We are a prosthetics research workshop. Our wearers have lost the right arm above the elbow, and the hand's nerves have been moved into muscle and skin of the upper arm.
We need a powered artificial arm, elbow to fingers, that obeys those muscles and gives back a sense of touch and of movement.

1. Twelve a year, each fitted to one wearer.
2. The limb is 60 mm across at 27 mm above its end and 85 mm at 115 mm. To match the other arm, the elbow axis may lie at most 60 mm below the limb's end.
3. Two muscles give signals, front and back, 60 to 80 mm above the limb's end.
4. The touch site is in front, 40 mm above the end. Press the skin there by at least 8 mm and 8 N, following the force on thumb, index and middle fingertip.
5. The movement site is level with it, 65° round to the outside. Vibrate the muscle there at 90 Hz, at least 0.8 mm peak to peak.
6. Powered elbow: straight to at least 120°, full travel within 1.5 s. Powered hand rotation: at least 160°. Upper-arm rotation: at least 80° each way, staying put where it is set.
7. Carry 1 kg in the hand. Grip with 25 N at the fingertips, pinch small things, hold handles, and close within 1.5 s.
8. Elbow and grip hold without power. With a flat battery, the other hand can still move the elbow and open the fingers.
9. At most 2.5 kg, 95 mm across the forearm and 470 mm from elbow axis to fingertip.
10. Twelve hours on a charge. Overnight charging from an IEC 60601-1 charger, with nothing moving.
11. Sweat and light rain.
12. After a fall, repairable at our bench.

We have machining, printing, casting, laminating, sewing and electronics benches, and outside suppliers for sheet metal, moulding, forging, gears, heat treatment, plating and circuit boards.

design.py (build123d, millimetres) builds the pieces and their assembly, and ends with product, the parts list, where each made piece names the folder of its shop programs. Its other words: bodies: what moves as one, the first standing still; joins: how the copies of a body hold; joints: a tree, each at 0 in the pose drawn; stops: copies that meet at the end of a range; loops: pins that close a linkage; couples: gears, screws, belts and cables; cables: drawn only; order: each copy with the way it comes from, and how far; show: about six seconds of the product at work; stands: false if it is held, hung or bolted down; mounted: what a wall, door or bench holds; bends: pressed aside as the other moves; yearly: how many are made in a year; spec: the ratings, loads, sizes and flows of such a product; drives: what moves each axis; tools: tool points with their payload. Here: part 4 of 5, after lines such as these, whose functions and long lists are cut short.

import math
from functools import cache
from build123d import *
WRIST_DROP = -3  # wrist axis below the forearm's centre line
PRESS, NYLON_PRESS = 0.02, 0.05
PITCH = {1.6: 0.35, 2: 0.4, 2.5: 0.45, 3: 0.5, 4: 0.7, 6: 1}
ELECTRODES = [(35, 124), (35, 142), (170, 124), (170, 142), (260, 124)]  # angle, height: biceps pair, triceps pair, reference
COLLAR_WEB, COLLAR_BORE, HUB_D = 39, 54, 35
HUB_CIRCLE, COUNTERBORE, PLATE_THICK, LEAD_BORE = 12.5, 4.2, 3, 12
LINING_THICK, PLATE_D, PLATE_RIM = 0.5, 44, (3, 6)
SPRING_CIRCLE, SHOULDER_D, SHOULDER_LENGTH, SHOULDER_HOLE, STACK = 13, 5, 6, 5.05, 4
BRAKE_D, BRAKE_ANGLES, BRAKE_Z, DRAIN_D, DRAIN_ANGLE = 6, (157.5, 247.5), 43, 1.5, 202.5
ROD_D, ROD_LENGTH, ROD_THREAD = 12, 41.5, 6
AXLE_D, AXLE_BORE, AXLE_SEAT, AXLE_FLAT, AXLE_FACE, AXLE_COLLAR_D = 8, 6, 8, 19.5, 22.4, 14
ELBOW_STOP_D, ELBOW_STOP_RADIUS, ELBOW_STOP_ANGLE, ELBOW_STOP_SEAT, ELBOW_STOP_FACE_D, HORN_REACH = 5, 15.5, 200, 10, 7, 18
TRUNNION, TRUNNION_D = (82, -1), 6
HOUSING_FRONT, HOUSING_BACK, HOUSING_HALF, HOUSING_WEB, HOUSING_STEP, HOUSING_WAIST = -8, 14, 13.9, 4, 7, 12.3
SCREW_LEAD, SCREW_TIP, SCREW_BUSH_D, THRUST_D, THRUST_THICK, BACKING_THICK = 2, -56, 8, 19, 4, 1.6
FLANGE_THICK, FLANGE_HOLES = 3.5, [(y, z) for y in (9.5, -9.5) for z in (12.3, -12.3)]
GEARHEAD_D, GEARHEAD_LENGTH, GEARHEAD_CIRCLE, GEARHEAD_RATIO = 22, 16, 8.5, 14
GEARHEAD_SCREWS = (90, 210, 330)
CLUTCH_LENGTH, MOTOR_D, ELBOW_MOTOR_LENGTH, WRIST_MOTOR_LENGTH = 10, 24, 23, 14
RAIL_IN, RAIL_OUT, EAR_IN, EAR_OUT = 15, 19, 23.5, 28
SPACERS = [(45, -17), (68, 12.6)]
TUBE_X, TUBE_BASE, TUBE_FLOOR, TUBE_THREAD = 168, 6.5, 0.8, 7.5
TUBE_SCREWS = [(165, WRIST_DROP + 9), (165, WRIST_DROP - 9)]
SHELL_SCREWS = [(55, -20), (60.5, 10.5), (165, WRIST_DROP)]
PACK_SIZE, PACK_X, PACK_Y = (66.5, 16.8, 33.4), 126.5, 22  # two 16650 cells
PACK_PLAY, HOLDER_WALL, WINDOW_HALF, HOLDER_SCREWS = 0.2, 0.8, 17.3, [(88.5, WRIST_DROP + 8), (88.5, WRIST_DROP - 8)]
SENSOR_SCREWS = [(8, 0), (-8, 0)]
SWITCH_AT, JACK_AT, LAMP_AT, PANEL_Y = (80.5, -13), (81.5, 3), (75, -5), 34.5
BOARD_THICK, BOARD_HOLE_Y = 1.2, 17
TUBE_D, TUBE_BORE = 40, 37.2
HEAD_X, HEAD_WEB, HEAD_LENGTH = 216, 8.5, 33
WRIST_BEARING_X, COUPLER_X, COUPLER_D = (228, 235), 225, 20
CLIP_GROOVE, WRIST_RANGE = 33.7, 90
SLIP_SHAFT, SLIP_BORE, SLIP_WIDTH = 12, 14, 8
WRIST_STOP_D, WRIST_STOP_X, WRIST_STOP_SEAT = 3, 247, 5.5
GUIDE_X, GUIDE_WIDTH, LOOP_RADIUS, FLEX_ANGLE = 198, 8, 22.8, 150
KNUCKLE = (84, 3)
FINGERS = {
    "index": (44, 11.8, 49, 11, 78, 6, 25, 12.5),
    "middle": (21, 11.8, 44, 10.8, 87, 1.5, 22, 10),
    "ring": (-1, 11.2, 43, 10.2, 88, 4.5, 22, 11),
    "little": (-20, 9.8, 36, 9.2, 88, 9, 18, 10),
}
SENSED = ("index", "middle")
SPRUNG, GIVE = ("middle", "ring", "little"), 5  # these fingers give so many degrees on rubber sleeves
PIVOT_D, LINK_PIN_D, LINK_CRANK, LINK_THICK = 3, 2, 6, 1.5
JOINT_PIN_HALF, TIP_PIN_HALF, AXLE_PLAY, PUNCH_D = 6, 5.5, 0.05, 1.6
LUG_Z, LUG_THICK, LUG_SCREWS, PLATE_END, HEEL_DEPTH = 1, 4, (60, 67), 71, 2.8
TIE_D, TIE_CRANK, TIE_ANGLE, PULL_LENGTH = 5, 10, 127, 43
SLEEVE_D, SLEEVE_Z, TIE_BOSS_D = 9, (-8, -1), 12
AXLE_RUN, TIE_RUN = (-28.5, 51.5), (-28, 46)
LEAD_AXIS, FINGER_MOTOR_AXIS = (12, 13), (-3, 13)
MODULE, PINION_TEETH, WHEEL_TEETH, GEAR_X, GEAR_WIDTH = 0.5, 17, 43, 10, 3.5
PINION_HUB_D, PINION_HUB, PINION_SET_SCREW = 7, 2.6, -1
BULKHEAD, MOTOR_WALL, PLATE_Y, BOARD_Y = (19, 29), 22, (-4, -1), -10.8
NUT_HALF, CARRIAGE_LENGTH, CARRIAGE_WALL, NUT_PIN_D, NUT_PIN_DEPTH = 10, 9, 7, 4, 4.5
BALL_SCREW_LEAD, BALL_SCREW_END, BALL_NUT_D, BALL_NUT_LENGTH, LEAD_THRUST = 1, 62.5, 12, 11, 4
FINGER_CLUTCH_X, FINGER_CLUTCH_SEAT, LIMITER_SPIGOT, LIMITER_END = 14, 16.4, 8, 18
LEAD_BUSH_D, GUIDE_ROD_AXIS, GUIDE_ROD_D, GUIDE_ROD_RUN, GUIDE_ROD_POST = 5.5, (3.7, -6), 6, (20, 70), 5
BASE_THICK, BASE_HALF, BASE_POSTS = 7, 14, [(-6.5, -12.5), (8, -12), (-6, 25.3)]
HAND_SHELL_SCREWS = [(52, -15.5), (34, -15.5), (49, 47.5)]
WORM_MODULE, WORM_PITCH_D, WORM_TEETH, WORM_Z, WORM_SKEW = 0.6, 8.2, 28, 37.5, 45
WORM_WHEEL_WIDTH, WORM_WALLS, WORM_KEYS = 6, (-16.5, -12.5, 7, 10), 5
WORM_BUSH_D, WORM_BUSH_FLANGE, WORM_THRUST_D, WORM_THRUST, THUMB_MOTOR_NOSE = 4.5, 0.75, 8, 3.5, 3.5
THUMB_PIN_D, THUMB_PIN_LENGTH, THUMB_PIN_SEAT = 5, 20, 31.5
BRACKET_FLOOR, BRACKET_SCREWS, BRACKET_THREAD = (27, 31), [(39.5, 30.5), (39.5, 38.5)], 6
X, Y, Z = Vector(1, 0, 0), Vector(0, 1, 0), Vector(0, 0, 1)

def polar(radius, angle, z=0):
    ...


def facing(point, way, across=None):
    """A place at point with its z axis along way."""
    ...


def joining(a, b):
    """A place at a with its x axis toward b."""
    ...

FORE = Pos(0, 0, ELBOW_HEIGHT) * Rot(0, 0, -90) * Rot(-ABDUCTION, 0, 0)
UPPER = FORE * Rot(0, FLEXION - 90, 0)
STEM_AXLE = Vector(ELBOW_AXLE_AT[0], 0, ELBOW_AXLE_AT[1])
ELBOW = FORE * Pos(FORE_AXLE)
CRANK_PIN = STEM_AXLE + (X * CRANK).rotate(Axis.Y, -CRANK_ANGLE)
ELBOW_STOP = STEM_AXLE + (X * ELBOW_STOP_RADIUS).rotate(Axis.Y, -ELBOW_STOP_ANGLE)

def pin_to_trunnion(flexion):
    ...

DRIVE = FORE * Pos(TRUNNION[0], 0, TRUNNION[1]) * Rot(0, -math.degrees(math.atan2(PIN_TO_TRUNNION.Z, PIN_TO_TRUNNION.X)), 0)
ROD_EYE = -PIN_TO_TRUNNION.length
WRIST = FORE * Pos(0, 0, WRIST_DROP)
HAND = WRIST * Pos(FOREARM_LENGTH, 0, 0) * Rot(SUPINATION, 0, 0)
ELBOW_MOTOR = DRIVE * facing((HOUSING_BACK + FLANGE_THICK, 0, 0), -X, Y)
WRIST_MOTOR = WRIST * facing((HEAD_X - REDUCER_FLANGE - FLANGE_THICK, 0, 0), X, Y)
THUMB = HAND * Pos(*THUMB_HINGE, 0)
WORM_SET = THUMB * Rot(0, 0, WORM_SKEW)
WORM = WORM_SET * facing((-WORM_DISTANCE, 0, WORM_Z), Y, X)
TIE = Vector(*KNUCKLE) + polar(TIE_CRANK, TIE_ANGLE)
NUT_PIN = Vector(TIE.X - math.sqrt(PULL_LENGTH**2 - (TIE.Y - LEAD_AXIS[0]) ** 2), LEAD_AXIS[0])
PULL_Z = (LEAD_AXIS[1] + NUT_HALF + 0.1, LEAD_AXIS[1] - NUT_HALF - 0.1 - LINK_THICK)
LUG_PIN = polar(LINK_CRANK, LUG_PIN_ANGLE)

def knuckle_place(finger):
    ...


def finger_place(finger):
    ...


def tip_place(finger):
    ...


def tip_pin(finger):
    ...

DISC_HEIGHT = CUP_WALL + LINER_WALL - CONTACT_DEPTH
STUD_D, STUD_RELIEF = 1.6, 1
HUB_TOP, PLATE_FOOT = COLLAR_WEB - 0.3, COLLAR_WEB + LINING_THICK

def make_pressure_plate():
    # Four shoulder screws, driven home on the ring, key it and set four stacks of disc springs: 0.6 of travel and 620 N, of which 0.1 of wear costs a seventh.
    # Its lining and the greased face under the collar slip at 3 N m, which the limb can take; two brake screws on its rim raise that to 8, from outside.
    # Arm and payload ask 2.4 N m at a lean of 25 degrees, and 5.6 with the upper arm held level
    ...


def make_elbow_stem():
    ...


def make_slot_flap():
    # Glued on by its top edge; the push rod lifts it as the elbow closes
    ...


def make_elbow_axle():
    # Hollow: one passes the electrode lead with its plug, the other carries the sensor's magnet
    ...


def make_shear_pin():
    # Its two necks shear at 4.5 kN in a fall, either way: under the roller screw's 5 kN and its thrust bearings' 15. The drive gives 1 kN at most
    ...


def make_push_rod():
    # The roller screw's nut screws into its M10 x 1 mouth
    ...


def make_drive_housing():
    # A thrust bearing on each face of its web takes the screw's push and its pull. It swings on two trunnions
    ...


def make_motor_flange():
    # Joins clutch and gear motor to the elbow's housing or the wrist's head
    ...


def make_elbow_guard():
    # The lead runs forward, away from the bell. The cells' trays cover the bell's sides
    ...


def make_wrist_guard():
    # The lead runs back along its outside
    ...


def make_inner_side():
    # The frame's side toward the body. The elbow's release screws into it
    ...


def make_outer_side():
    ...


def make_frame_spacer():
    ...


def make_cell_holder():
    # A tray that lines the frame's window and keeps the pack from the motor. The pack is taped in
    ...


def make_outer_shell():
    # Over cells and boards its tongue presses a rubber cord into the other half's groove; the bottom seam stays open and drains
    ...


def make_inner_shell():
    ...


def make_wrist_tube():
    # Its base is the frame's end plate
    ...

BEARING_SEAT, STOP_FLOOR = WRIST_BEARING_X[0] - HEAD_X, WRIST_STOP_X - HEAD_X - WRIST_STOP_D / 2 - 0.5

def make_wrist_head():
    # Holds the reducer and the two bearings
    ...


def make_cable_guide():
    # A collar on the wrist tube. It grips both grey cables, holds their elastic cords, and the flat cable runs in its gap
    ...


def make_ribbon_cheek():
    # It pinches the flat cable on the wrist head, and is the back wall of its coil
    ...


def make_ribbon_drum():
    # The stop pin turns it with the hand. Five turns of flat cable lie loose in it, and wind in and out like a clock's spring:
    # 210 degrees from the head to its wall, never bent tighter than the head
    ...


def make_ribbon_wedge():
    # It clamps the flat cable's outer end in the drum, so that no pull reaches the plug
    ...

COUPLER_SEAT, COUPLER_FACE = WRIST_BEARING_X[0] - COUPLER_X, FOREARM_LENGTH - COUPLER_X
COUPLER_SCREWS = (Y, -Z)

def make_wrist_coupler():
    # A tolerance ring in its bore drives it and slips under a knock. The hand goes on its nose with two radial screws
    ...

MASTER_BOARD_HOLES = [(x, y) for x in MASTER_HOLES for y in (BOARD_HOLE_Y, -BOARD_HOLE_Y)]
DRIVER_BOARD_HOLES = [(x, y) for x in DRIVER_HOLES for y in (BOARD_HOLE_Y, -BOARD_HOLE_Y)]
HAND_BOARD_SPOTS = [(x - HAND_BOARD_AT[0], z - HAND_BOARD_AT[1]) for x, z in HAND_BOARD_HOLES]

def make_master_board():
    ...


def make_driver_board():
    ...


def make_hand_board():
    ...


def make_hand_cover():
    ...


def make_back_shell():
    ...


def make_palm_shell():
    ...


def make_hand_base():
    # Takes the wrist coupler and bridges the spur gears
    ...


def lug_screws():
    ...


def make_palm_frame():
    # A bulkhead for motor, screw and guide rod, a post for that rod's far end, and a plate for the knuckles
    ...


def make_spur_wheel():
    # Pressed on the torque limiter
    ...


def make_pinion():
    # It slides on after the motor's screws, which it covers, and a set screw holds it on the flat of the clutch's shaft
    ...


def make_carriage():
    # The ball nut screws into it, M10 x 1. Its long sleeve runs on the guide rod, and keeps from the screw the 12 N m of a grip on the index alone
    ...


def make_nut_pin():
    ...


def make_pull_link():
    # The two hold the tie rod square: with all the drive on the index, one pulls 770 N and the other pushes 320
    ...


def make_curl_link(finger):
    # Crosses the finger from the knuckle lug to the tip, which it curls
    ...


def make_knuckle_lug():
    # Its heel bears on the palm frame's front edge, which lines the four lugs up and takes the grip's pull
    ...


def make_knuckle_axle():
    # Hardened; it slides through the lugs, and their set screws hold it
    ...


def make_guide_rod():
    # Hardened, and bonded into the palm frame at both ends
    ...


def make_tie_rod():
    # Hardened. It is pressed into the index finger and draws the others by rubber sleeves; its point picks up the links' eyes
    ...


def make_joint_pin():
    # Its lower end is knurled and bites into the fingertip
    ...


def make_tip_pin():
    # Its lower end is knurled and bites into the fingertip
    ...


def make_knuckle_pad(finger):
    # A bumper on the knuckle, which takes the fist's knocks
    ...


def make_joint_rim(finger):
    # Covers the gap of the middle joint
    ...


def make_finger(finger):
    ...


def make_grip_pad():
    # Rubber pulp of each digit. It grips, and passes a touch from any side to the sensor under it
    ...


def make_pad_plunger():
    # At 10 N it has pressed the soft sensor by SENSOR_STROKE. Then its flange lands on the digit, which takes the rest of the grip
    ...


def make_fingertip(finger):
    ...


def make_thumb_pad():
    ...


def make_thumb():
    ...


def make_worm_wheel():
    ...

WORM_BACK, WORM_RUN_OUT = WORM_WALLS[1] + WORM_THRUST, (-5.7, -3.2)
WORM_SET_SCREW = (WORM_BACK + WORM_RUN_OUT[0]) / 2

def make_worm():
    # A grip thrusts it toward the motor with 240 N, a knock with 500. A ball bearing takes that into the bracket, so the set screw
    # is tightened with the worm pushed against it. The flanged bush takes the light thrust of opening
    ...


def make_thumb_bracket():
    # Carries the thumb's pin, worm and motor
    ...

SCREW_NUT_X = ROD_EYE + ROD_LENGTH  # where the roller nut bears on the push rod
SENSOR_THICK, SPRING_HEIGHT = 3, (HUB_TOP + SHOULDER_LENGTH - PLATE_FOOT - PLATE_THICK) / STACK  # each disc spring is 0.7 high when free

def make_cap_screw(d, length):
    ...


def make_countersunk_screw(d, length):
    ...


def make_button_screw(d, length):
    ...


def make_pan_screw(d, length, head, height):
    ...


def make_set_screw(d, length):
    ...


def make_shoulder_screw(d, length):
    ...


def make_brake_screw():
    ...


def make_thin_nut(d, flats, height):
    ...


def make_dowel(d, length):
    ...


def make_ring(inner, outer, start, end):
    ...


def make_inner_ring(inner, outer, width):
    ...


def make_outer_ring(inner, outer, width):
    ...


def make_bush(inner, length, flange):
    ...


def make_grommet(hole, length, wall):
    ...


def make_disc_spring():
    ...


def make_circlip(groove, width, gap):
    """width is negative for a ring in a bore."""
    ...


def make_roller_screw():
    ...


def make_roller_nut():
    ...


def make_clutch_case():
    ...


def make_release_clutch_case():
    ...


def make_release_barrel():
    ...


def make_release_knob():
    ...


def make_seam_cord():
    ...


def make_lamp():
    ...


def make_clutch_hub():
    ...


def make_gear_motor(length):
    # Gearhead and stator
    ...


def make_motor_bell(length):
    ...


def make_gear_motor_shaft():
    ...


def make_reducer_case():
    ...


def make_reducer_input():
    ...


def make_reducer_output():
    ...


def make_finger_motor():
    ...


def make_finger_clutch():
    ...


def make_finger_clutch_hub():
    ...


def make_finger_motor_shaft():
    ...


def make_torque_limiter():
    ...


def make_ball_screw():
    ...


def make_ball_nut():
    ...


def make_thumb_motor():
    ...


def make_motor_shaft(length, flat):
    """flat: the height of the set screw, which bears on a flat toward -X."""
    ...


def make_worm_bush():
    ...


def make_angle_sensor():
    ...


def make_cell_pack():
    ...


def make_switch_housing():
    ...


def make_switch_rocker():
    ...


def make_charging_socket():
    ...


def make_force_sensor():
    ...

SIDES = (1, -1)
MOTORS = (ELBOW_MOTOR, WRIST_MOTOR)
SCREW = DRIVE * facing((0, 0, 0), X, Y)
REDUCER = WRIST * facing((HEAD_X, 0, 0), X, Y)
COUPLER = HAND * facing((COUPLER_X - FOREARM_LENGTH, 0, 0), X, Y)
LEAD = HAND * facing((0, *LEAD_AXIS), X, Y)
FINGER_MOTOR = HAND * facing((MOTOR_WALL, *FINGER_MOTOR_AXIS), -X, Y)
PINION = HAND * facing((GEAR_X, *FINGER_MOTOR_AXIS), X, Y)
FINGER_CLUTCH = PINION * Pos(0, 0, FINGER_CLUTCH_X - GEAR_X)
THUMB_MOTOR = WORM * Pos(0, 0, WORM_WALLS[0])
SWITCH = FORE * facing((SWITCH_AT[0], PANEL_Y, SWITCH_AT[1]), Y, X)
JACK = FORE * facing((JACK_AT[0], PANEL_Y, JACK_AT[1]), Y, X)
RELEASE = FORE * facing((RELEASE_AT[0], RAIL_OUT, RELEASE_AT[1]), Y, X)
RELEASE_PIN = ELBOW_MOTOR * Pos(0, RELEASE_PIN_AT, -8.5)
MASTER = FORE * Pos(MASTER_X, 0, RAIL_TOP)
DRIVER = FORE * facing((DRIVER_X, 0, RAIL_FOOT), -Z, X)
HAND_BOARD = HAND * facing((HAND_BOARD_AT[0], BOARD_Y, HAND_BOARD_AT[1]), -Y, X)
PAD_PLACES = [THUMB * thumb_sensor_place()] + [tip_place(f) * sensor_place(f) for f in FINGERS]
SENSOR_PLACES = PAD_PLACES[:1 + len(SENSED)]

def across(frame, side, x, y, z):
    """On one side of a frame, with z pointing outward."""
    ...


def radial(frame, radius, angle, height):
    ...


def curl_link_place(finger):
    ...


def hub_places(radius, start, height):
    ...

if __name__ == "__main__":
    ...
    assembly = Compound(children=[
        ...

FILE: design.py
        UPPER * make_ring(HUB_D + 0.4, 43.2, COLLAR_WEB, PLATE_FOOT),  # Friction lining-1
        UPPER * Pos(0, 0, PLATE_FOOT) * make_pressure_plate(),  # Pressure plate-1
        UPPER * Pos(0, 0, PLATE_FOOT + PLATE_THICK) * make_grommet(LEAD_BORE, 22, 1.2),  # Turntable grommet-1
        *[place * Rot(180 * (k % 2), 0, 0) * make_disc_spring() for k in range(STACK) for place in hub_places(SPRING_CIRCLE, 0, PLATE_FOOT + PLATE_THICK + (k + 0.5) * SPRING_HEIGHT)],  # Disc spring
        *[place * make_shoulder_screw(SHOULDER_D, SHOULDER_LENGTH) for place in hub_places(SPRING_CIRCLE, 0, HUB_TOP)],  # Friction screw
        *[radial(UPPER, PLATE_D / 2, a, BRAKE_Z) * make_brake_screw() for a in BRAKE_ANGLES],  # Brake screw
        UPPER * make_elbow_stem(),  # Elbow stem-1
        UPPER * make_slot_flap(),  # Slot flap-1
        *[across(UPPER * Pos(STEM_AXLE), side, 0, AXLE_SEAT, 0) * make_elbow_axle() for side in SIDES],  # Elbow axle
        across(UPPER * Pos(STEM_AXLE), -1, 0, EAR_OUT - 2.5, 0) * make_ring(0, AXLE_BORE - 0.05, 0, 2.5),  # Sensor magnet-1
        *[across(UPPER * Pos(ELBOW_STOP), side, 0, ELBOW_STOP_SEAT, 0) * make_dowel(ELBOW_STOP_D, EAR_OUT - ELBOW_STOP_SEAT) for side in SIDES],  # Elbow stop pin
        UPPER * facing(CRANK_PIN, Y, X) * make_shear_pin(),  # Shear pin-1
        # Elbow drive
        DRIVE * make_drive_housing(),  # Drive housing-1
        *[across(DRIVE, side, 0, 6.5, 0) * make_dowel(TRUNNION_D, 12) for side in SIDES],  # Trunnion pin
        *[SCREW * Pos(0, 0, z) * make_ring(6.05, THRUST_D, 0, THRUST_THICK) for z in (HOUSING_FRONT, HOUSING_WEB)],  # Thrust bearing
        SCREW * make_ring(6.04, SCREW_BUSH_D, 0.25 - HOUSING_WEB, HOUSING_WEB - 0.25),  # Screw bush-1
        SCREW * Pos(0, 0, HOUSING_WEB + THRUST_THICK) * make_ring(6.4, 18, 0, BACKING_THICK),  # Backing washer-1
        SCREW * Pos(0, 0, HOUSING_WEB + THRUST_THICK + BACKING_THICK) * make_thin_nut(6, 10, 3),  # Screw lock nut-1
        SCREW * make_roller_screw(),  # Roller screw-1
        SCREW * Pos(0, 0, SCREW_NUT_X) * make_roller_nut(),  # Roller nut-1
        SCREW * Pos(0, 0, ROD_EYE) * make_push_rod(),  # Push rod-1
        *[motor * make_motor_flange() for motor in MOTORS],  # Motor flange
        ELBOW_MOTOR * make_release_clutch_case(),  # Elbow clutch case-1
        ELBOW_MOTOR * make_clutch_hub(),  # Elbow clutch hub-1
        RELEASE_PIN * make_ring(0, 2.5, 0, 4),  # Elbow clutch pin-1
        WRIST_MOTOR * make_clutch_case(),  # Clutch case-1
        WRIST_MOTOR * make_clutch_hub(),  # Clutch hub-1
        ELBOW_MOTOR * make_elbow_guard(),  # Elbow guard-1
        WRIST_MOTOR * make_wrist_guard(),  # Wrist guard-1
        ELBOW_MOTOR * make_gear_motor(ELBOW_MOTOR_LENGTH),  # Elbow motor-1
        ELBOW_MOTOR * make_motor_bell(ELBOW_MOTOR_LENGTH),  # Elbow motor bell-1
        ELBOW_MOTOR * make_gear_motor_shaft(),  # Elbow motor shaft-1
        WRIST_MOTOR * make_gear_motor(WRIST_MOTOR_LENGTH),  # Wrist motor-1
        WRIST_MOTOR * make_motor_bell(WRIST_MOTOR_LENGTH),  # Wrist motor bell-1
        WRIST_MOTOR * make_gear_motor_shaft(),  # Wrist motor shaft-1
        *[motor * Pos(polar(GEARHEAD_CIRCLE, a, FLANGE_THICK - 0.1)) * make_countersunk_screw(2, 16) for motor in MOTORS for a in GEARHEAD_SCREWS],  # Gearhead screw
        *[ELBOW_MOTOR * facing((y, z, 0), -Z) * make_cap_screw(2.5, 8) for y, z in FLANGE_HOLES],  # Elbow flange screw
        # Forearm frame
        FORE * make_inner_side(),  # Inner side-1
        FORE * make_outer_side(),  # Outer side-1
        *[across(ELBOW, side, 0, EAR_IN, 0) * make_bush(AXLE_D, 5.5, 15) for side in SIDES],  # Elbow bush
        *[across(FORE, side, TRUNNION[0], RAIL_IN, TRUNNION[1]) * make_bush(TRUNNION_D, 4, 12) for side in SIDES],  # Trunnion bush
        *[across(FORE, 1, x, 0, z) * make_frame_spacer() for x, z in SPACERS],  # Frame spacer
        *[across(FORE, side, x, RAIL_OUT, z) * make_cap_screw(3, 10) for side in SIDES for x, z in SPACERS + TUBE_SCREWS],  # Frame screw
        across(ELBOW, -1, 0, EAR_OUT, 0) * make_angle_sensor(),  # Angle sensor-1
        *[across(ELBOW, -1, x, EAR_OUT + SENSOR_THICK, z) * make_cap_screw(2, 6) for x, z in SENSOR_SCREWS],  # Sensor screw
        *[FORE * Pos(PACK_X, side * PACK_Y, WRIST_DROP) * make_cell_pack() for side in SIDES],  # Cell pack
        *[FORE * Pos(PACK_X, 0, WRIST_DROP) * Rot(a, 0, 0) * make_cell_holder() for a in (0, 180)],  # Cell holder
        *[across(FORE, side, x, RAIL_OUT + 1.2, z) * make_pan_screw(2, 5, 4, 1.6) for side in SIDES for x, z in HOLDER_SCREWS],  # Holder screw
        MASTER * make_master_board(),  # Master board-1
        DRIVER * make_driver_board(),  # Driver board-1
        *[MASTER * Pos(x, y, BOARD_THICK) * make_pan_screw(2, 5, 4, 1.6) for x, y in MASTER_BOARD_HOLES],  # Master board screw
        *[DRIVER * Pos(x, y, BOARD_THICK) * make_pan_screw(2, 5, 4, 1.6) for x, y in DRIVER_BOARD_HOLES],  # Driver board screw
        FORE * make_outer_shell(),  # Outer shell-1
        FORE * make_inner_shell(),  # Inner shell-1
        FORE * make_seam_cord(),  # Seam cord-1
        *[across(FORE, 1, x, -RAIL_OUT, z) * make_ring(3, 4, -4, 0) for x, z in SHELL_SCREWS],  # Shell insert
        *[across(FORE, 1, x, RAIL_OUT + 2.5, z) * make_cap_screw(3, 45) for x, z in SHELL_SCREWS],  # Shell screw
        SWITCH * make_switch_housing(),  # Power switch-1
        SWITCH * make_switch_rocker(),  # Power switch rocker-1
        JACK * make_charging_socket(),  # Charging socket-1
        JACK * Pos(0, 0, -5.6) * make_thin_nut(8, 13, 4),  # Charging socket nut-1
        FORE * facing((LAMP_AT[0], PANEL_Y, LAMP_AT[1]), Y, X) * make_lamp(),  # Charge lamp-1
        RELEASE * make_release_barrel(),  # Release barrel-1
        RELEASE * make_release_knob(),  # Release knob-1
        # Wrist
        WRIST * facing((TUBE_X, 0, 0), X, Y) * make_wrist_tube(),  # Wrist tube-1
        REDUCER * make_wrist_head(),  # Wrist head-1
        *[radial(REDUCER, TUBE_D / 2, 90 * k, HEAD_WEB / 2) * make_button_screw(3, 6) for k in range(4)],  # Head screw
        REDUCER * make_reducer_case(),  # Reducer case-1
        REDUCER * make_reducer_input(),  # Reducer input-1
        COUPLER * Pos(0, 0, HEAD_X - COUPLER_X) * make_reducer_output(),  # Reducer output-1
        *[WRIST_MOTOR * facing((y, z, 0), -Z) * make_cap_screw(2.5, 10) for y, z in FLANGE_HOLES],  # Wrist flange screw
        *[REDUCER * Pos(0, 0, x - HEAD_X) * make_outer_ring(20, 32, 7) for x in WRIST_BEARING_X],  # Wrist bearing outer
        *[REDUCER * Pos(0, 0, x - HEAD_X) * make_inner_ring(20, 32, 7) for x in WRIST_BEARING_X],  # Wrist bearing inner
        REDUCER * Pos(0, 0, BEARING_SEAT + 14.05) * make_circlip(CLIP_GROOVE, -2.4, 1.2),  # Bore circlip-1
        COUPLER * Pos(0, 0, COUPLER_SEAT - 1.25) * make_circlip(19, 2.6, 3.6),  # Shaft circlip-1
        COUPLER * make_wrist_coupler(),  # Wrist coupler-1
        COUPLER * make_ring(SLIP_SHAFT - PRESS, SLIP_BORE + PRESS, 0.4, SLIP_WIDTH + 0.4),  # Tolerance ring-1
        COUPLER * facing((0, WRIST_STOP_SEAT, WRIST_STOP_X - COUPLER_X), Y) * make_dowel(WRIST_STOP_D, 18),  # Wrist stop pin-1
        REDUCER * Pos(0, 0, -HEAD_X) * make_ribbon_cheek(),  # Ribbon cheek-1
        COUPLER * Pos(0, 0, -COUPLER_X) * make_ribbon_drum(),  # Ribbon drum-1
        COUPLER * Pos(0, 0, -COUPLER_X) * Rot(0, 0, 180) * make_ribbon_wedge(),  # Ribbon wedge-1
        WRIST * facing((GUIDE_X - GUIDE_WIDTH / 2, 0, 0), X, Y) * make_cable_guide(),  # Cable guide-1
        *[HAND * facing(X * BASE_THICK / 2 + way * BASE_HALF, way, X) * make_button_screw(3, 8) for way in COUPLER_SCREWS],  # Coupler screw
        # Hand frame and finger drive
        HAND * make_hand_base(),  # Hand base-1
        *[HAND * facing((4, y, z), -X) * make_cap_screw(3, 20) for y, z in BASE_POSTS],  # Base screw
        HAND * make_palm_frame(),  # Palm frame-1
        FINGER_MOTOR * make_finger_motor(),  # Finger motor-1
        FINGER_MOTOR * make_finger_motor_shaft(),  # Finger motor shaft-1
        FINGER_CLUTCH * make_finger_clutch(),  # Finger clutch-1
        FINGER_CLUTCH * make_finger_clutch_hub(),  # Finger clutch hub-1
        *[FINGER_MOTOR * Pos(0, side * 5.5, MOTOR_WALL - FINGER_CLUTCH_SEAT) * make_cap_screw(1.6, 8) for side in SIDES],  # Finger motor screw
        PINION * make_pinion(),  # Pinion-1
        PINION * facing((-PINION_HUB_D / 2, 0, PINION_SET_SCREW), -X) * make_set_screw(1.6, 2.5),  # Pinion set screw-1
        LEAD * Pos(0, 0, GEAR_X) * make_spur_wheel(),  # Spur wheel-1
        LEAD * make_torque_limiter(),  # Torque limiter-1
        LEAD * Pos(0, 0, GEAR_X - 2.2) * make_thin_nut(4, 7, 2),  # Wheel nut-1
        *[LEAD * Pos(0, 0, x) * make_ring(4.05, 9, 0, LEAD_THRUST) for x in (LIMITER_END, BULKHEAD[1] - LEAD_THRUST)],  # Lead thrust bearing

        LEAD * make_ring(4.03, LEAD_BUSH_D, LIMITER_END + LEAD_THRUST + 0.1, BULKHEAD[1] - LEAD_THRUST - 0.1),  # Lead bush-1
        HAND * facing((GUIDE_ROD_RUN[0], *GUIDE_ROD_AXIS), X) * make_guide_rod(),  # Guide rod-1
        LEAD * make_ball_screw(),  # Ball screw-1
        LEAD * Pos(0, 0, NUT_PIN.X + CARRIAGE_LENGTH / 2) * make_ball_nut(),  # Ball nut-1
        LEAD * Pos(0, 0, NUT_PIN.X) * make_carriage(),  # Carriage-1
        *[HAND * facing(NUT_PIN + Z * (LEAD_AXIS[1] + side * NUT_HALF), Z * side) * make_nut_pin() for side in SIDES],  # Nut pin
        *[HAND * Pos(0, 0, z) * joining(NUT_PIN, TIE) * make_pull_link() for z in PULL_Z],  # Pull link
        HAND_BOARD * make_hand_board(),  # Hand board-1
        *[HAND_BOARD * Pos(x, y, BOARD_THICK) * make_pan_screw(2, 5, 4, 1.6) for x, y in HAND_BOARD_SPOTS],  # Hand board screw
        # Fingers
        HAND * Pos(*KNUCKLE, AXLE_RUN[0]) * make_knuckle_axle(),  # Knuckle axle-1
        HAND * Pos(TIE + Z * TIE_RUN[0]) * make_tie_rod(),  # Tie rod-1
        *[HAND * Pos(TIE + Z * FINGERS[f][0]) * make_ring(TIE_D - 0.1, SLEEVE_D, *SLEEVE_Z) for f in SPRUNG],  # Finger sleeve
        *[knuckle_place(f) * Pos(0, 0, LUG_Z) * make_knuckle_lug() for f in FINGERS],  # Knuckle lug
        *[HAND * facing((x, PLATE_Y[0], z), -Y) * make_cap_screw(2, 8) for x, z in lug_screws()],  # Lug screw
        *[knuckle_place(f) * facing((0, (AXLE_PLAY - PIVOT_D) / 2 - 2.5, LUG_Z + LUG_THICK / 2), -Y) * make_set_screw(2, 2.5) for f in FINGERS],  # Axle set screw
        *[knuckle_place(f) * Pos(LUG_PIN + Z * (LUG_Z + LUG_THICK - 6)) * make_dowel(LINK_PIN_D, 6) for f in FINGERS],  # Lug pin
        *[tip_place(f) * Pos(tip_pin(f) - Z * TIP_PIN_HALF) * make_tip_pin() for f in FINGERS],  # Tip pin
        *[tip_place(f) * Pos(0, 0, -JOINT_PIN_HALF) * make_joint_pin() for f in FINGERS],  # Joint pin
        finger_place("index") * make_finger("index"),  # Index finger-1
        tip_place("index") * make_fingertip("index"),  # Index tip-1
        curl_link_place("index") * make_curl_link("index"),  # Index link-1
        finger_place("index") * make_knuckle_pad("index"),  # Index pad-1
        finger_place("index") * make_joint_rim("index"),  # Index rim-1
        finger_place("middle") * make_finger("middle"),  # Middle finger-1
        tip_place("middle") * make_fingertip("middle"),  # Middle tip-1
        curl_link_place("middle") * make_curl_link("middle"),  # Middle link-1
        finger_place("middle") * make_knuckle_pad("middle"),  # Middle pad-1
        finger_place("middle") * make_joint_rim("middle"),  # Middle rim-1
        finger_place("ring") * make_finger("ring"),  # Ring finger-1
        tip_place("ring") * make_fingertip("ring"),  # Ring tip-1
        curl_link_place("ring") * make_curl_link("ring"),  # Ring link-1
        finger_place("ring") * make_knuckle_pad("ring"),  # Ring pad-1
        finger_place("ring") * make_joint_rim("ring"),  # Ring rim-1
        finger_place("little") * make_finger("little"),  # Little finger-1
        tip_place("little") * make_fingertip("little"),  # Little tip-1
        curl_link_place("little") * make_curl_link("little"),  # Little link-1
        finger_place("little") * make_knuckle_pad("little"),  # Little pad-1
        finger_place("little") * make_joint_rim("little"),  # Little rim-1
        *[place * make_force_sensor() for place in SENSOR_PLACES],  # Force sensor
        *[place * make_pad_plunger() for place in SENSOR_PLACES],  # Pad plunger
        *[place * make_grip_pad() for place in PAD_PLACES],  # Grip pad
        # Thumb
        HAND * make_thumb_bracket(),  # Thumb bracket-1
        *[HAND * facing((x, PLATE_Y[0], z), -Y) * make_cap_screw(3, 8) for x, z in BRACKET_SCREWS],  # Bracket screw
        THUMB_MOTOR * make_thumb_motor(),  # Thumb motor-1
        THUMB_MOTOR * Rot(0, 0, 90) * make_motor_shaft(WORM_WALLS[3] - WORM_WALLS[0] - 0.3, WORM_SET_SCREW - WORM_WALLS[0]),  # Thumb motor shaft-1
        WORM * make_ring(3.05, WORM_THRUST_D, WORM_WALLS[1], WORM_BACK),  # Worm thrust bearing-1
        WORM * make_worm(),  # Worm-1
        WORM * facing((0, -3.5, WORM_SET_SCREW), -Y) * make_set_screw(2, 2.5),  # Worm set screw-1
        WORM * Pos(0, 0, WORM_WALLS[2]) * make_worm_bush(),  # Worm bush-1
        WORM_SET * Pos(0, 0, WORM_Z) * Rot(0, 0, 180) * make_worm_wheel(),  # Worm wheel-1
        *[WORM_SET * Pos(0, side * WORM_KEYS, WORM_Z - WORM_WHEEL_WIDTH / 2) * make_dowel(2.5, 12) for side in SIDES],  # Wheel key
        THUMB * Pos(0, 0, THUMB_PIN_SEAT) * make_shoulder_screw(THUMB_PIN_D, THUMB_PIN_LENGTH),  # Thumb pin-1
        THUMB * make_thumb(),  # Thumb-1
        THUMB * make_thumb_pad(),  # Thumb pad-1
        # Hand shells
        HAND * make_back_shell(),  # Back shell-1
        HAND * make_palm_shell(),  # Palm shell-1
        *[HAND * facing((x, PLATE_Y[1], z), -Y) * make_ring(3, 4, -4, 0) for x, z in HAND_SHELL_SCREWS],  # Palm insert
        *[HAND * facing((x, PLATE_Y[0] - 2.5, z), -Y) * make_cap_screw(3, 10) for x, z in HAND_SHELL_SCREWS],  # Hand shell screw
        HAND * make_hand_cover(),  # Hand cover-1
    ])


# ---------------------------------------------------------------- Product


def spot(frame, *point):
    return [round(v, 4) for v in (frame * Pos(*point)).position]


def way(frame, *direction):
    return [round(v, 6) for v in ((frame * Pos(*direction)).position - frame.position).normalized()]


def copies(name, *numbers):
    return [f"{name}-{k}" for k in numbers]


def one(*names):
    return [f"{name}-1" for name in names]


def every(name, count):
    return copies(name, *range(1, count + 1))


def made(name, material, finish, **more):
    return {name: {"folder": name.lower().replace(" ", "_"), "material": material, "finish": finish, **more}}


def bought(name, what, **more):
    return {name: {"bought": what, **more}}


def unit(name, what, grams, finish="steel", material="steel", **more):
    return bought(name, what, grams=grams, finish=finish, material=material, **more)


def thread(male, d, start, end, pitch=None):
    return {"male": male, "d": d, "pitch": pitch or PITCH[d], "from": list(start), "to": list(end)}


def hinge(name, on, moves, frame, axis=Z, **more):
    return {"name": name, "type": "hinge", "on": on, "moves": moves, "at": spot(frame, 0, 0, 0), "axis": way(frame, axis), **more}


def slide(name, on, moves, frame, axis, travel):
    return {**hinge(name, on, moves, frame, axis, range=travel), "type": "slide"}


def pinned(first, second, frame, axis=Z, **more):
    return {"between": [first, second], "at": spot(frame, 0, 0, 0), "axis": way(frame, axis), **more}


def put(names, frame, direction, travel):
    return {"put": [names] if isinstance(names, str) else names, "from": way(frame, direction), "travel": travel}


def led(name, *moves):
    """moves: a frame and a shift in it, from the copy's place outward."""
    return {"put": [name], "path": [[v * shift.length for v in way(frame, shift)] for frame, shift in moves]}


def group(name, first, *steps):
    return {"group": name, "steps": [{"put": [first] if isinstance(first, str) else first}, *steps]}


def cable(d, finish, *runs):
    """runs: a body, its frame and points in that frame."""
    points = [(body, Vector(spot(frame, p))) for body, frame, *run in runs for p in run]
    heading = lambda k: (points[min(k + 1, len(points) - 1)][1] - points[k][1]).normalized() if k == 0 else (points[k][1] - points[k - 1][1]).normalized()
    ways = [(heading(k) + heading(min(k + 1, len(points) - 1))).normalized() for k in range(len(points))]
    return {"d": d, "finish": finish, "through": [[body, list(p), list(w)] for (body, p), w in zip(points, ways)]}


def rod_travel(flexion):
    return pin_to_trunnion(flexion).length + ROD_EYE


PRINTED, ALLOY, LIGHT_ALLOY = "PA12", "aluminium 7075-T6", "aluminium 6061-T6"
DARK, GREY, BROWN, WHITE = "#444446 plastic", "#8e8e90 plastic", "#9a5630", "#f0f0f0"
ELBOW_GEAR_MOTOR = "outer-rotor brushless motor 24 mm, 14.8 V 35 W, 8.8 mN m/A, 2.7 A rated, 4 A peak, with Hall sensors, on a two-stage planetary gearbox 14:1"
WRIST_GEAR_MOTOR = "outer-rotor brushless motor 24 mm, 14.8 V 12 W, 18 mN m/A, 1.3 A peak, with Hall sensors, on a two-stage planetary gearbox 14:1"
CLUTCH = "non-backdrivable roller clutch 22 x 10, 2 N m"
RELEASE_CLUTCH = "non-backdrivable roller clutch 22 x 10, 2 N m, with a sprung pin that lifts its rollers when it is pulled 3 mm"
PULL_KNOB = "pull knob 12 mm with a Bowden cable, M6, 3 mm stroke, that stays out after a quarter turn"
ROLLER_SCREW = "differential roller screw 7 x 2 with nut, 5 kN static"
BALL_SCREW = "miniature ball screw 6 x 1 with a threaded nut and an end stop, 1.2 kN static"
SMALL_CLUTCH = "non-backdrivable roller clutch 14 x 5, 0.15 N m"
CYCLOID = "cycloidal reducer 25 mm, 16:1, 3 N m"
FINGER_GEAR_MOTOR = "coreless gear motor 14 mm, 12 V 6 W, 5.3:1, 0.035 N m, 2000 rpm, with encoder"
THUMB_GEAR_MOTOR = "coreless gear motor 12 mm, 12 V 3 W, 16:1, 0.05 N m, 700 rpm, with two-channel encoder"
TOUCH_GEAR_MOTOR = "micro gear motor 12 x 10 x 21, 12 V 1.5 W, spur gears 30:1 that can be driven back, 0.05 N m, 400 rpm, with encoder"
VIBRATION_MOTOR = "micro motor 12 x 10 x 15 on ball bearings, 12 V 1.5 W, 0.003 N m, 5400 rpm"
POWER_SWITCH = "miniature rocker switch 15 x 10.5, cut-out 13.5 x 8.5, 1-pole, 6 A, solder tags"
NAMED = {finger: finger.capitalize() for finger in FINGERS}
NUMBERED = list(enumerate(FINGERS, 1))
GEARHEAD_THREADS = [thread(False, 2, polar(GEARHEAD_CIRCLE, a, -CLUTCH_LENGTH), polar(GEARHEAD_CIRCLE, a, -CLUTCH_LENGTH - 4)) for a in GEARHEAD_SCREWS]

PIECES = {
    **made("Socket", PRINTED, GREY),
    **made("Inner socket", PRINTED, "#d8d4cc plastic"),
    **unit("Liner", "silicone gel limb liner, 3 mm", 95, "#c8c8c4 rubber", "silicone"),
    **made("Electrode", "stainless steel 316", "stainless steel", threads=[thread(True, STUD_D, Z * STUD_RELIEF, Z * (DISC_HEIGHT - 0.1))]),
    **made("Electrode disc", "stainless steel 430", "stainless steel", threads=[thread(False, STUD_D, (0, 0, 0), Z * DISC_HEIGHT)]),
    **unit("Contact magnet", "nickel-plated neodymium ring magnet 8 x 2, countersunk for M2", 0.6, "nickel", "neodymium"),
    **bought("Contact screw", "ISO10642 M2x6"),
    **unit("Contact tag", "tinned solder tag for M2", 0.06, "tin", "brass"),
    **bought("Contact nut", "ISO4032 M2"),
    **made("Electrode board", "FR4", "green"),
    **bought("Cup insert", "INSERT M2x3"),
    **bought("Electrode board screw", "ISO7045 M2x4"),
    **made("Pale ring", PRINTED, "#c9c6c2 plastic"),
    **made("Band", PRINTED, "#262626 plastic"),
    **made("Shoulder cap front", "fabric", "#444446 fabric"),
    **made("Shoulder cap back", "fabric", "#444446 fabric"),
    **made("Chest strap", "fabric", "#6e6e6e fabric"),
    **unit("Buckle", "side-release buckle for 35 mm webbing", 6, "black plastic", "PA6"),
    **made("Tactor carrier", PRINTED, GREY),
    **made("Tactor cover", PRINTED, GREY),
    **bought("Carrier insert", "INSERT M2x3"),
    **bought("Carrier screw", "ISO7045 M2x4"),
    **unit("Touch motor", TOUCH_GEAR_MOTOR, 9),
    **unit("Touch motor shaft", TOUCH_GEAR_MOTOR, 0.6),
    **made("Touch crank", "brass C360", "brass"),
    **bought("Crank set screw", "ISO4026 M2x4"),
    **bought("Crank pin", "ISO2338 2x6"),
    **made("Touch slider", "acetal (POM)", WHITE + " plastic"),
    **made("Touch head", PRINTED, WHITE + " plastic"),
    **unit("Vibration motor", VIBRATION_MOTOR, 6),
    **unit("Vibration motor shaft", VIBRATION_MOTOR, 0.6),
    **made("Eccentric", "brass C360", "brass"),
    **bought("Eccentric set screw", "ISO4026 M2x3"),
    **unit("Eccentric bearing", "ball bearing MR85, 5 x 8 x 2", 0.3),
    **made("Vibration slider", PRINTED, WHITE + " plastic"),
    **made("Collar", LIGHT_ALLOY, WHITE + " paint"),
    **bought("Socket insert", "INSERT M3x4"),
    **bought("Collar screw", "ISO10642 M3x8"),
    **made("Turntable ring", "brass C360", "brass"),
    **bought("Stop pin", "ISO2338 4x6"),
    **bought("Ring screw", "ISO4762 M4x10"),
    **made("Pressure plate", "brass C360", "brass"),
    **unit("Friction lining", "steel-backed PTFE thrust washer 43 x 35.4 x 0.5, friction 0.12", 1.6, "bronze"),
    **unit("Turntable grommet", "rubber sleeve grommet for a 12 hole, 22 long", 1.2, "black rubber", "rubber"),
    **unit("Disc spring", "disc spring DIN 2093 B, 10 x 5.2 x 0.4, 155 N at 0.55", 0.18, "stainless steel", "spring steel", flexible=True),
    **unit("Friction screw", "shoulder screw 5 x 6, M4", 2.5, threads=[thread(True, 4, (0, 0, 0), (0, 0, -4.5))]),
    **unit("Brake screw", "self-locking set screw M6 x 8 with an acetal tip", 1.1, threads=[thread(True, BRAKE_D, Z * 1.7, Z * 9)]),
    **made("Elbow stem", LIGHT_ALLOY, BROWN + " paint"),
    **made("Slot flap", "rubber", BROWN + " rubber"),
    **made("Elbow axle", "stainless steel 303", "stainless steel"),
    **unit("Sensor magnet", "diametric neodymium magnet 6 x 2.5", 0.5, "nickel", "neodymium"),
    **unit("Elbow stop pin", "hardened dowel pin ISO 8734, 5 x 18", 2.7),
    **made("Shear pin", "brass C360", "brass"),
    **made("Drive housing", ALLOY, "aluminium"),
    **bought("Trunnion pin", "ISO2338 6x12"),
    **unit("Thrust bearing", "needle thrust bearing 6 x 19 x 4 with its washers, 15 kN static", 5),
    **unit("Screw bush", "steel-backed PTFE bush 6 x 8 x 7.5", 1.2, "bronze"),
    **unit("Backing washer", "hardened washer 6.4 x 18 x 1.6", 2.8),
    **bought("Screw lock nut", "ISO4035 M6x0.75"),
    **unit("Roller screw", ROLLER_SCREW, 24, threads=[thread(True, 6, Z * (HOUSING_WEB + 4.5), Z * (HOUSING_BACK - 0.3), 0.75)]),
    **unit("Roller nut", ROLLER_SCREW, 10, threads=[thread(True, 10, (0, 0, 0), (0, 0, -4.5), 1)]),
    **made("Push rod", ALLOY, "aluminium", threads=[thread(False, 10, Z * ROD_LENGTH, Z * (ROD_LENGTH - ROD_THREAD), 1)]),
    **made("Motor flange", ALLOY, "aluminium"),
    **unit("Elbow clutch case", RELEASE_CLUTCH, 21),
    **unit("Elbow clutch hub", RELEASE_CLUTCH, 4),
    **unit("Elbow clutch pin", RELEASE_CLUTCH, 0.15),
    **made("Elbow guard", PRINTED, "black plastic"),
    **made("Wrist guard", PRINTED, "black plastic"),
    **unit("Clutch case", CLUTCH, 18),
    **unit("Clutch hub", CLUTCH, 4),
    **unit("Elbow motor", ELBOW_GEAR_MOTOR, 59, threads=GEARHEAD_THREADS),
    **unit("Elbow motor bell", ELBOW_GEAR_MOTOR, 17, "blackened steel"),
    **unit("Elbow motor shaft", ELBOW_GEAR_MOTOR, 2),
    **unit("Wrist motor", WRIST_GEAR_MOTOR, 44, threads=GEARHEAD_THREADS),
    **unit("Wrist motor bell", WRIST_GEAR_MOTOR, 10, "blackened steel"),
    **unit("Wrist motor shaft", WRIST_GEAR_MOTOR, 2),
    **bought("Gearhead screw", "ISO10642 M2x16"),
    **bought("Elbow flange screw", "ISO4762 M2.5x8"),
    **made("Inner side", ALLOY, BROWN + " paint"),
    **made("Outer side", ALLOY, BROWN + " paint"),
    **unit("Elbow bush", "steel-backed PTFE bush 8 x 10 x 5.5 with a 15 flange", 1.9, "bronze"),
    **unit("Trunnion bush", "steel-backed PTFE bush 6 x 8 x 4 with a 12 flange", 1.1, "bronze"),
    **made("Frame spacer", LIGHT_ALLOY, "aluminium"),
    **bought("Frame screw", "ISO4762 M3x10"),
    **unit("Angle sensor", "Hall angle sensor module, 3.3 V, 12 bit", 1.5, "black plastic", "PBT-GF30"),
    **bought("Sensor screw", "ISO4762 M2x6"),
    **unit("Cell pack", "half of a lithium saddle pack of four 16650 cells in shrink sleeves, 14.8 V, 2.5 Ah, 5 A, with one protection and balancing board, thermistors and plug", 82, "blue plastic", "cells in PET sleeve"),
    **made("Cell holder", PRINTED, "black plastic"),
    **bought("Holder screw", "ISO7045 M2x5"),
    **made("Master board", "FR4", "green"),
    **made("Driver board", "FR4", "green"),
    **bought("Master board screw", "ISO7045 M2x5"),
    **bought("Driver board screw", "ISO7045 M2x5"),
    **made("Outer shell", PRINTED, BROWN + " plastic"),
    **made("Inner shell", PRINTED, BROWN + " plastic"),
    **unit("Seam cord", "EPDM round cord 1 mm, 50 Shore A, cut to 93", 0.1, "black rubber", "rubber"),
    **bought("Shell insert", "INSERT M3x4"),
    **bought("Shell screw", "ISO4762 M3x45"),
    **unit("Power switch", POWER_SWITCH, 1.4, "black plastic", "PA6"),
    **unit("Power switch rocker", POWER_SWITCH, 0.5, "black plastic", "PA6"),
    **unit("Charging socket", "keyed two-pole medical charging socket, M8, for its own IEC 60601-1 charger with two means of patient protection", 3, "black plastic", "PA6",
           threads=[thread(True, 8, (0, 0, 0), (0, 0, -8), 1)]),
    **bought("Charging socket nut", "ISO4035 M8x1"),
    **unit("Charge lamp", "red and green LED 3 mm, two leads", 0.1, "white plastic", "PC"),
    **unit("Release barrel", PULL_KNOB, 3.5, "black plastic", "PA6-GF30", threads=[thread(True, 6, (0, 0, 0), Z * (RAIL_IN - RAIL_OUT))]),
    **unit("Release knob", PULL_KNOB, 1.2, "black plastic", "PA6-GF30"),
    **made("Wrist tube", LIGHT_ALLOY, "aluminium"),
    **made("Wrist head", ALLOY, "aluminium"),
    **bought("Head screw", "ISO7380 M3x6"),
    **unit("Reducer case", CYCLOID, 26),
    **unit("Reducer input", CYCLOID, 3),
    **unit("Reducer output", CYCLOID, 12),
    **bought("Wrist flange screw", "ISO4762 M2.5x10"),
    **bought("Wrist bearing outer", "BEARING 6804"),
    **bought("Wrist bearing inner", "BEARING 6804"),
    **unit("Bore circlip", "spiral retaining ring without lugs for a 32 bore, 2.4 x 1.2", 2.1, "blackened steel", "spring steel"),
    **unit("Shaft circlip", "circlip for a 20 shaft, 1.2 thick", 1.3, "blackened steel", "spring steel"),
    **made("Wrist coupler", ALLOY, "aluminium"),
    **unit("Tolerance ring", "torque-limiting tolerance ring 12 x 14 x 8, slips at 3.2 N m", 0.7, "stainless steel", "spring steel"),
    **unit("Wrist stop pin", "hardened dowel pin ISO 8734, 3 x 18", 1),
    **made("Ribbon cheek", PRINTED, "black plastic"),
    **made("Ribbon drum", PRINTED, "black plastic"),
    **made("Ribbon wedge", PRINTED, "black plastic"),
    **made("Cable guide", PRINTED, "black plastic"),
    **bought("Coupler screw", "ISO7380 M3x8"),
    **made("Hand base", ALLOY, "aluminium"),
    **bought("Base screw", "ISO4762 M3x20"),
    **made("Palm frame", ALLOY, "black anodised aluminium"),
    **unit("Finger motor", FINGER_GEAR_MOTOR, 38, threads=[thread(False, 1.6, (0, side * 5.5, 0), (0, side * 5.5, -3)) for side in SIDES]),
    **unit("Finger motor shaft", FINGER_GEAR_MOTOR, 0.8),
    **unit("Finger clutch", SMALL_CLUTCH, 4),
    **unit("Finger clutch hub", SMALL_CLUTCH, 0.8),
    **bought("Finger motor screw", "ISO4762 M1.6x8"),
    **made("Pinion", "stainless steel 303", "stainless steel"),
    **bought("Pinion set screw", "ISO4026 M1.6x2.5"),
    **made("Spur wheel", "brass C360", "brass"),
    **unit("Torque limiter", "friction torque limiter 14 x 8, 4 bore with flat, slips at 0.09 N m", 5),
    **bought("Wheel nut", "ISO4035 M4"),
    **unit("Lead thrust bearing", "thrust ball bearing F4-9M, 4 x 9 x 4", 1.1),
    **unit("Lead bush", "steel-backed PTFE bush 4 x 5.5 x 2.8", 0.25, "bronze"),
    **made("Guide rod", "stainless steel 420", "stainless steel"),
    **unit("Ball screw", BALL_SCREW, 9, threads=[thread(True, 4, Z * (GEAR_X - 2.6), Z * (GEAR_X + 0.8))]),
    **unit("Ball nut", BALL_SCREW, 9, threads=[thread(True, 10, (0, 0, 0), (0, 0, -6), 1)]),
    **made("Carriage", "phosphor bronze", "bronze", threads=[thread(False, 10, Z * CARRIAGE_LENGTH / 2, Z * -CARRIAGE_LENGTH / 2, 1)]),
    **made("Nut pin", "stainless steel 303", "stainless steel"),
    **made("Pull link", "phosphor bronze", "bronze"),
    **made("Hand board", "FR4", "green"),
    **bought("Hand board screw", "ISO7045 M2x5"),
    **made("Knuckle axle", "stainless steel 420", "stainless steel"),
    **made("Tie rod", "stainless steel 420", "stainless steel"),
    **made("Knuckle lug", ALLOY, "black anodised aluminium"),
    **bought("Lug screw", "ISO4762 M2x8"),
    **unit("Lug pin", "hardened dowel pin ISO 8734, 2 x 6", 0.15),
    **unit("Finger sleeve", "rubber bush 5 x 9 x 7, 45 Shore A", 0.35, "black rubber", "rubber"),
    **bought("Axle set screw", "ISO4026 M2x2.5"),
    **made("Tip pin", "stainless steel 420", "stainless steel"),
    **made("Joint pin", "stainless steel 420", "stainless steel"),
    **{k: v for name in NAMED.values() for k, v in (
        made(f"{name} finger", PRINTED, DARK) | made(f"{name} tip", PRINTED, DARK) | made(f"{name} link", "phosphor bronze", "bronze")
        | made(f"{name} pad", PRINTED, WHITE + " plastic") | made(f"{name} rim", PRINTED, WHITE + " plastic")).items()},
    **unit("Force sensor", "capacitive force sensor 8 x 2, cast in soft silicone, 10 N at 0.4 mm, self-adhesive on both faces", 0.15, DARK, "silicone"),
    **made("Pad plunger", PRINTED, DARK),
    **made("Grip pad", "rubber", "#444446 rubber"),
    **made("Thumb bracket", ALLOY, "aluminium"),
    **bought("Bracket screw", "ISO4762 M3x8"),
    **unit("Thumb motor", THUMB_GEAR_MOTOR, 20, threads=[thread(True, 6, (0, 0, 0), Z * THUMB_MOTOR_NOSE)]),
    **unit("Thumb motor shaft", THUMB_GEAR_MOTOR, 1.7),
    **unit("Worm thrust bearing", "thrust ball bearing F3-8M, 3 x 8 x 3.5, 0.9 kN static", 0.8),
    **made("Worm", "stainless steel 303", "stainless steel"),
    **bought("Worm set screw", "ISO4026 M2x2.5"),
    **unit("Worm bush", "plastic plain bearing 3 x 4.5 x 3 with a 7.5 flange", 0.07, "dark grey plastic", "PA6-GF30"),
    **made("Worm wheel", "phosphor bronze", "bronze"),
    **bought("Wheel key", "ISO2338 2.5x12"),
    **unit("Thumb pin", "shoulder screw 5 x 20, M4", 4.7, threads=[thread(True, 4, (0, 0, 0), (0, 0, -4.5))]),
    **made("Thumb", PRINTED, DARK),
    **made("Thumb pad", PRINTED, WHITE + " plastic"),
    **made("Back shell", PRINTED, DARK),
    **made("Palm shell", PRINTED, DARK),
    **bought("Palm insert", "INSERT M3x4"),
    **bought("Hand shell screw", "ISO4762 M3x10"),
    **made("Hand cover", "silicone", "#c8860a rubber"),
}

BODIES = {
    "socket": one("Socket"),
    "touch crank": one("Touch motor shaft", "Touch crank", "Crank set screw", "Crank pin"),
    "touch slider": one("Touch slider", "Touch head"),
    "eccentric": one("Vibration motor shaft", "Eccentric", "Eccentric set screw", "Eccentric bearing"),
    "vibration slider": one("Vibration slider"),
    "stem": one("Elbow stem", "Slot flap", "Turntable ring", "Stop pin", "Pressure plate", "Friction lining", "Turntable grommet", "Sensor magnet", "Shear pin")
    + every("Ring screw", 4) + every("Disc spring", 4 * STACK) + every("Friction screw", 4) + every("Elbow axle", 2) + every("Elbow stop pin", 2),
    "forearm": one("Inner side", "Outer side", "Angle sensor", "Master board", "Driver board", "Outer shell", "Inner shell", "Seam cord", "Power switch", "Charging socket", "Charging socket nut",
                   "Wrist tube", "Wrist head", "Wrist motor", "Reducer case", "Bore circlip", "Cable guide", "Clutch case", "Wrist guard", "Ribbon cheek", "Charge lamp", "Release barrel")
    + every("Elbow bush", 2) + every("Trunnion bush", 2) + every("Frame spacer", 2) + every("Frame screw", 8) + every("Sensor screw", 2) + every("Cell pack", 2)
    + every("Cell holder", 2) + every("Holder screw", 4) + every("Master board screw", 4) + every("Driver board screw", 4)
    + every("Shell insert", 3) + every("Shell screw", 3) + every("Head screw", 4) + every("Wrist flange screw", 4) + every("Wrist bearing outer", 2)
    + ["Motor flange-2"] + copies("Gearhead screw", 4, 5, 6),
    "rocker": one("Power switch rocker"),
    "drive housing": one("Drive housing", "Screw bush", "Motor flange", "Elbow clutch case", "Elbow motor", "Elbow guard")
    + every("Thrust bearing", 2) + every("Trunnion pin", 2) + every("Gearhead screw", 3) + every("Elbow flange screw", 4),
    "release knob": one("Release knob"),
    "clutch pin": one("Elbow clutch pin"),
    "push rod": one("Push rod", "Roller nut"),
    "roller screw": one("Roller screw", "Backing washer", "Screw lock nut", "Elbow clutch hub", "Elbow motor shaft"),
    "elbow rotor": one("Elbow motor bell"),
    "wrist shaft": one("Reducer input", "Clutch hub", "Wrist motor shaft"),
    "wrist rotor": one("Wrist motor bell"),
    "hand": one("Palm frame", "Hand base", "Wrist coupler", "Tolerance ring", "Wrist stop pin", "Ribbon drum", "Ribbon wedge", "Reducer output", "Shaft circlip", "Finger motor", "Finger clutch", "Hand board",
                "Lead bush", "Guide rod", "Knuckle axle", "Thumb bracket", "Worm bush", "Worm thrust bearing", "Thumb motor", "Thumb pin", "Back shell", "Palm shell", "Hand cover")
    + every("Wrist bearing inner", 2) + every("Coupler screw", 2) + every("Base screw", 3) + every("Finger motor screw", 2) + every("Lead thrust bearing", 2) + every("Hand board screw", 4)
    + every("Knuckle lug", 4) + every("Lug screw", 8) + every("Axle set screw", 4) + every("Lug pin", 4) + every("Bracket screw", 2) + every("Palm insert", 3) + every("Hand shell screw", 3),
    "fingers": one("Tie rod", *(f"{name} {piece}" for name in NAMED.values() for piece in ("finger", "pad", "rim"))) + every("Finger sleeve", len(SPRUNG)),
    **{f"{f} tip": [f"{NAMED[f]} tip-1", f"Tip pin-{k}", f"Joint pin-{k}", f"Grip pad-{k + 1}"] + [f"Force sensor-{k + 1}", f"Pad plunger-{k + 1}"] * (f in SENSED) for k, f in NUMBERED},
    **{f"{f} link": one(f"{NAMED[f]} link") for f in FINGERS},
    "carriage": one("Carriage", "Ball nut") + every("Nut pin", 2),
    **{f"pull link {k}": copies("Pull link", k) for k in (1, 2)},
    "ball screw": one("Ball screw", "Spur wheel", "Torque limiter", "Wheel nut"),
    "pinion": one("Pinion", "Pinion set screw", "Finger clutch hub", "Finger motor shaft"),
    "thumb": one("Thumb", "Thumb pad", "Worm wheel", "Force sensor", "Pad plunger", "Grip pad") + every("Wheel key", 2),
    "worm": one("Worm", "Worm set screw", "Thumb motor shaft"),
}

JOINS = [
    *([piece, "Socket-1", "glue"] for piece in one("Pale ring", "Band", "Collar")),
    ["Inner socket-1", "Socket-1", "snap"], *([insert, "Inner socket-1", "press"] for insert in every("Cup insert", 2)),
    *([f"Electrode disc-{k}", f"Contact magnet-{k}", "magnet"] for k in range(1, len(ELECTRODES) + 1)),
    *([*one(*pair), "sew"] for pair in (("Shoulder cap front", "Shoulder cap back"), ("Shoulder cap front", "Socket"), ("Shoulder cap back", "Socket"),
                                        ("Chest strap", "Shoulder cap front"), ("Buckle", "Shoulder cap back"))),
    ["Chest strap-1", "Buckle-1", "sew"],  # the buckle is two halves that part, and the strap is set to length in its ladder lock
    *([insert, "Socket-1", "press"] for insert in every("Socket insert", 3) + every("Carrier insert", 4)),
    *([f"Tactor cover-{k}", f"Tactor carrier-{k}", "snap"] for k in (1, 2)),
    ["Touch motor-1", "Tactor carrier-1", "glue"], ["Vibration motor-1", "Tactor carrier-2", "glue"],
    ["Crank pin-1", "Touch crank-1", "press"], ["Touch head-1", "Touch slider-1", "press"], ["Eccentric bearing-1", "Eccentric-1", "glue"],
    ["Stop pin-1", "Turntable ring-1", "press"], ["Friction lining-1", "Pressure plate-1", "glue"], ["Slot flap-1", "Elbow stem-1", "glue"], ["Sensor magnet-1", "Elbow axle-2", "glue"],
    *([pin, "Elbow stem-1", "press"] for pin in every("Elbow axle", 2) + every("Elbow stop pin", 2) + one("Shear pin")),
    *([piece, "Drive housing-1", "press"] for piece in every("Trunnion pin", 2) + one("Screw bush")),
    *([f"{bush}-{k}", side, "press"] for bush in ("Elbow bush", "Trunnion bush") for k, side in enumerate(one("Inner side", "Outer side"), 1)),
    *([f"Cell pack-{k}", f"Cell holder-{k}", "glue"] for k in (1, 2)),  # double-sided tape
    *([insert, "Outer shell-1", "press"] for insert in every("Shell insert", 3)),
    ["Power switch-1", "Inner shell-1", "snap"], ["Charge lamp-1", "Inner shell-1", "glue"],
    *([f"{name} guard-1", f"{name} motor-1", "glue"] for name in ("Elbow", "Wrist")),
    ["Ribbon cheek-1", "Wrist head-1", "glue"], ["Ribbon wedge-1", "Ribbon drum-1", "press"],
    ["Bore circlip-1", "Wrist head-1", "snap"], ["Shaft circlip-1", "Wrist coupler-1", "snap"],
    *([piece, "Wrist coupler-1", "press"] for piece in one("Tolerance ring", "Wrist stop pin")),
    ["Reducer output-1", "Tolerance ring-1", "press"], ["Cable guide-1", "Wrist tube-1", "glue"],
    *([f"Wrist bearing {ring}-{k}", seat, "press"] for k in (1, 2) for ring, seat in (("inner", "Wrist coupler-1"), ("outer", "Wrist head-1"))),
    # Threads that a drive would undo: thread lock, not a lasting bond
    *([*one(*pair), "glue"] for pair in (("Wheel nut", "Ball screw"), ("Screw lock nut", "Roller screw"), ("Roller nut", "Push rod"), ("Ball nut", "Carriage"),
                                         ("Thumb motor", "Thumb bracket"), ("Thumb pin", "Thumb bracket"))),
    ["Worm bush-1", "Thumb bracket-1", "press"], ["Lead bush-1", "Palm frame-1", "press"], ["Guide rod-1", "Palm frame-1", "glue"],
    ["Turntable grommet-1", "Pressure plate-1", "press"], ["Spur wheel-1", "Torque limiter-1", "press"],
    *([pin, "Carriage-1", "press"] for pin in every("Nut pin", 2)),
    ["Tie rod-1", "Index finger-1", "press"], *(join for k, f in enumerate(SPRUNG, 1) for join in ([f"Finger sleeve-{k}", f"{NAMED[f]} finger-1", "glue"], [f"Finger sleeve-{k}", "Tie rod-1", "press"])),
    *([f"Grip pad-{k}", digit, "glue"] for k, digit in enumerate(every("Pad plunger", 3) + one("Ring tip", "Little tip"), 1)),
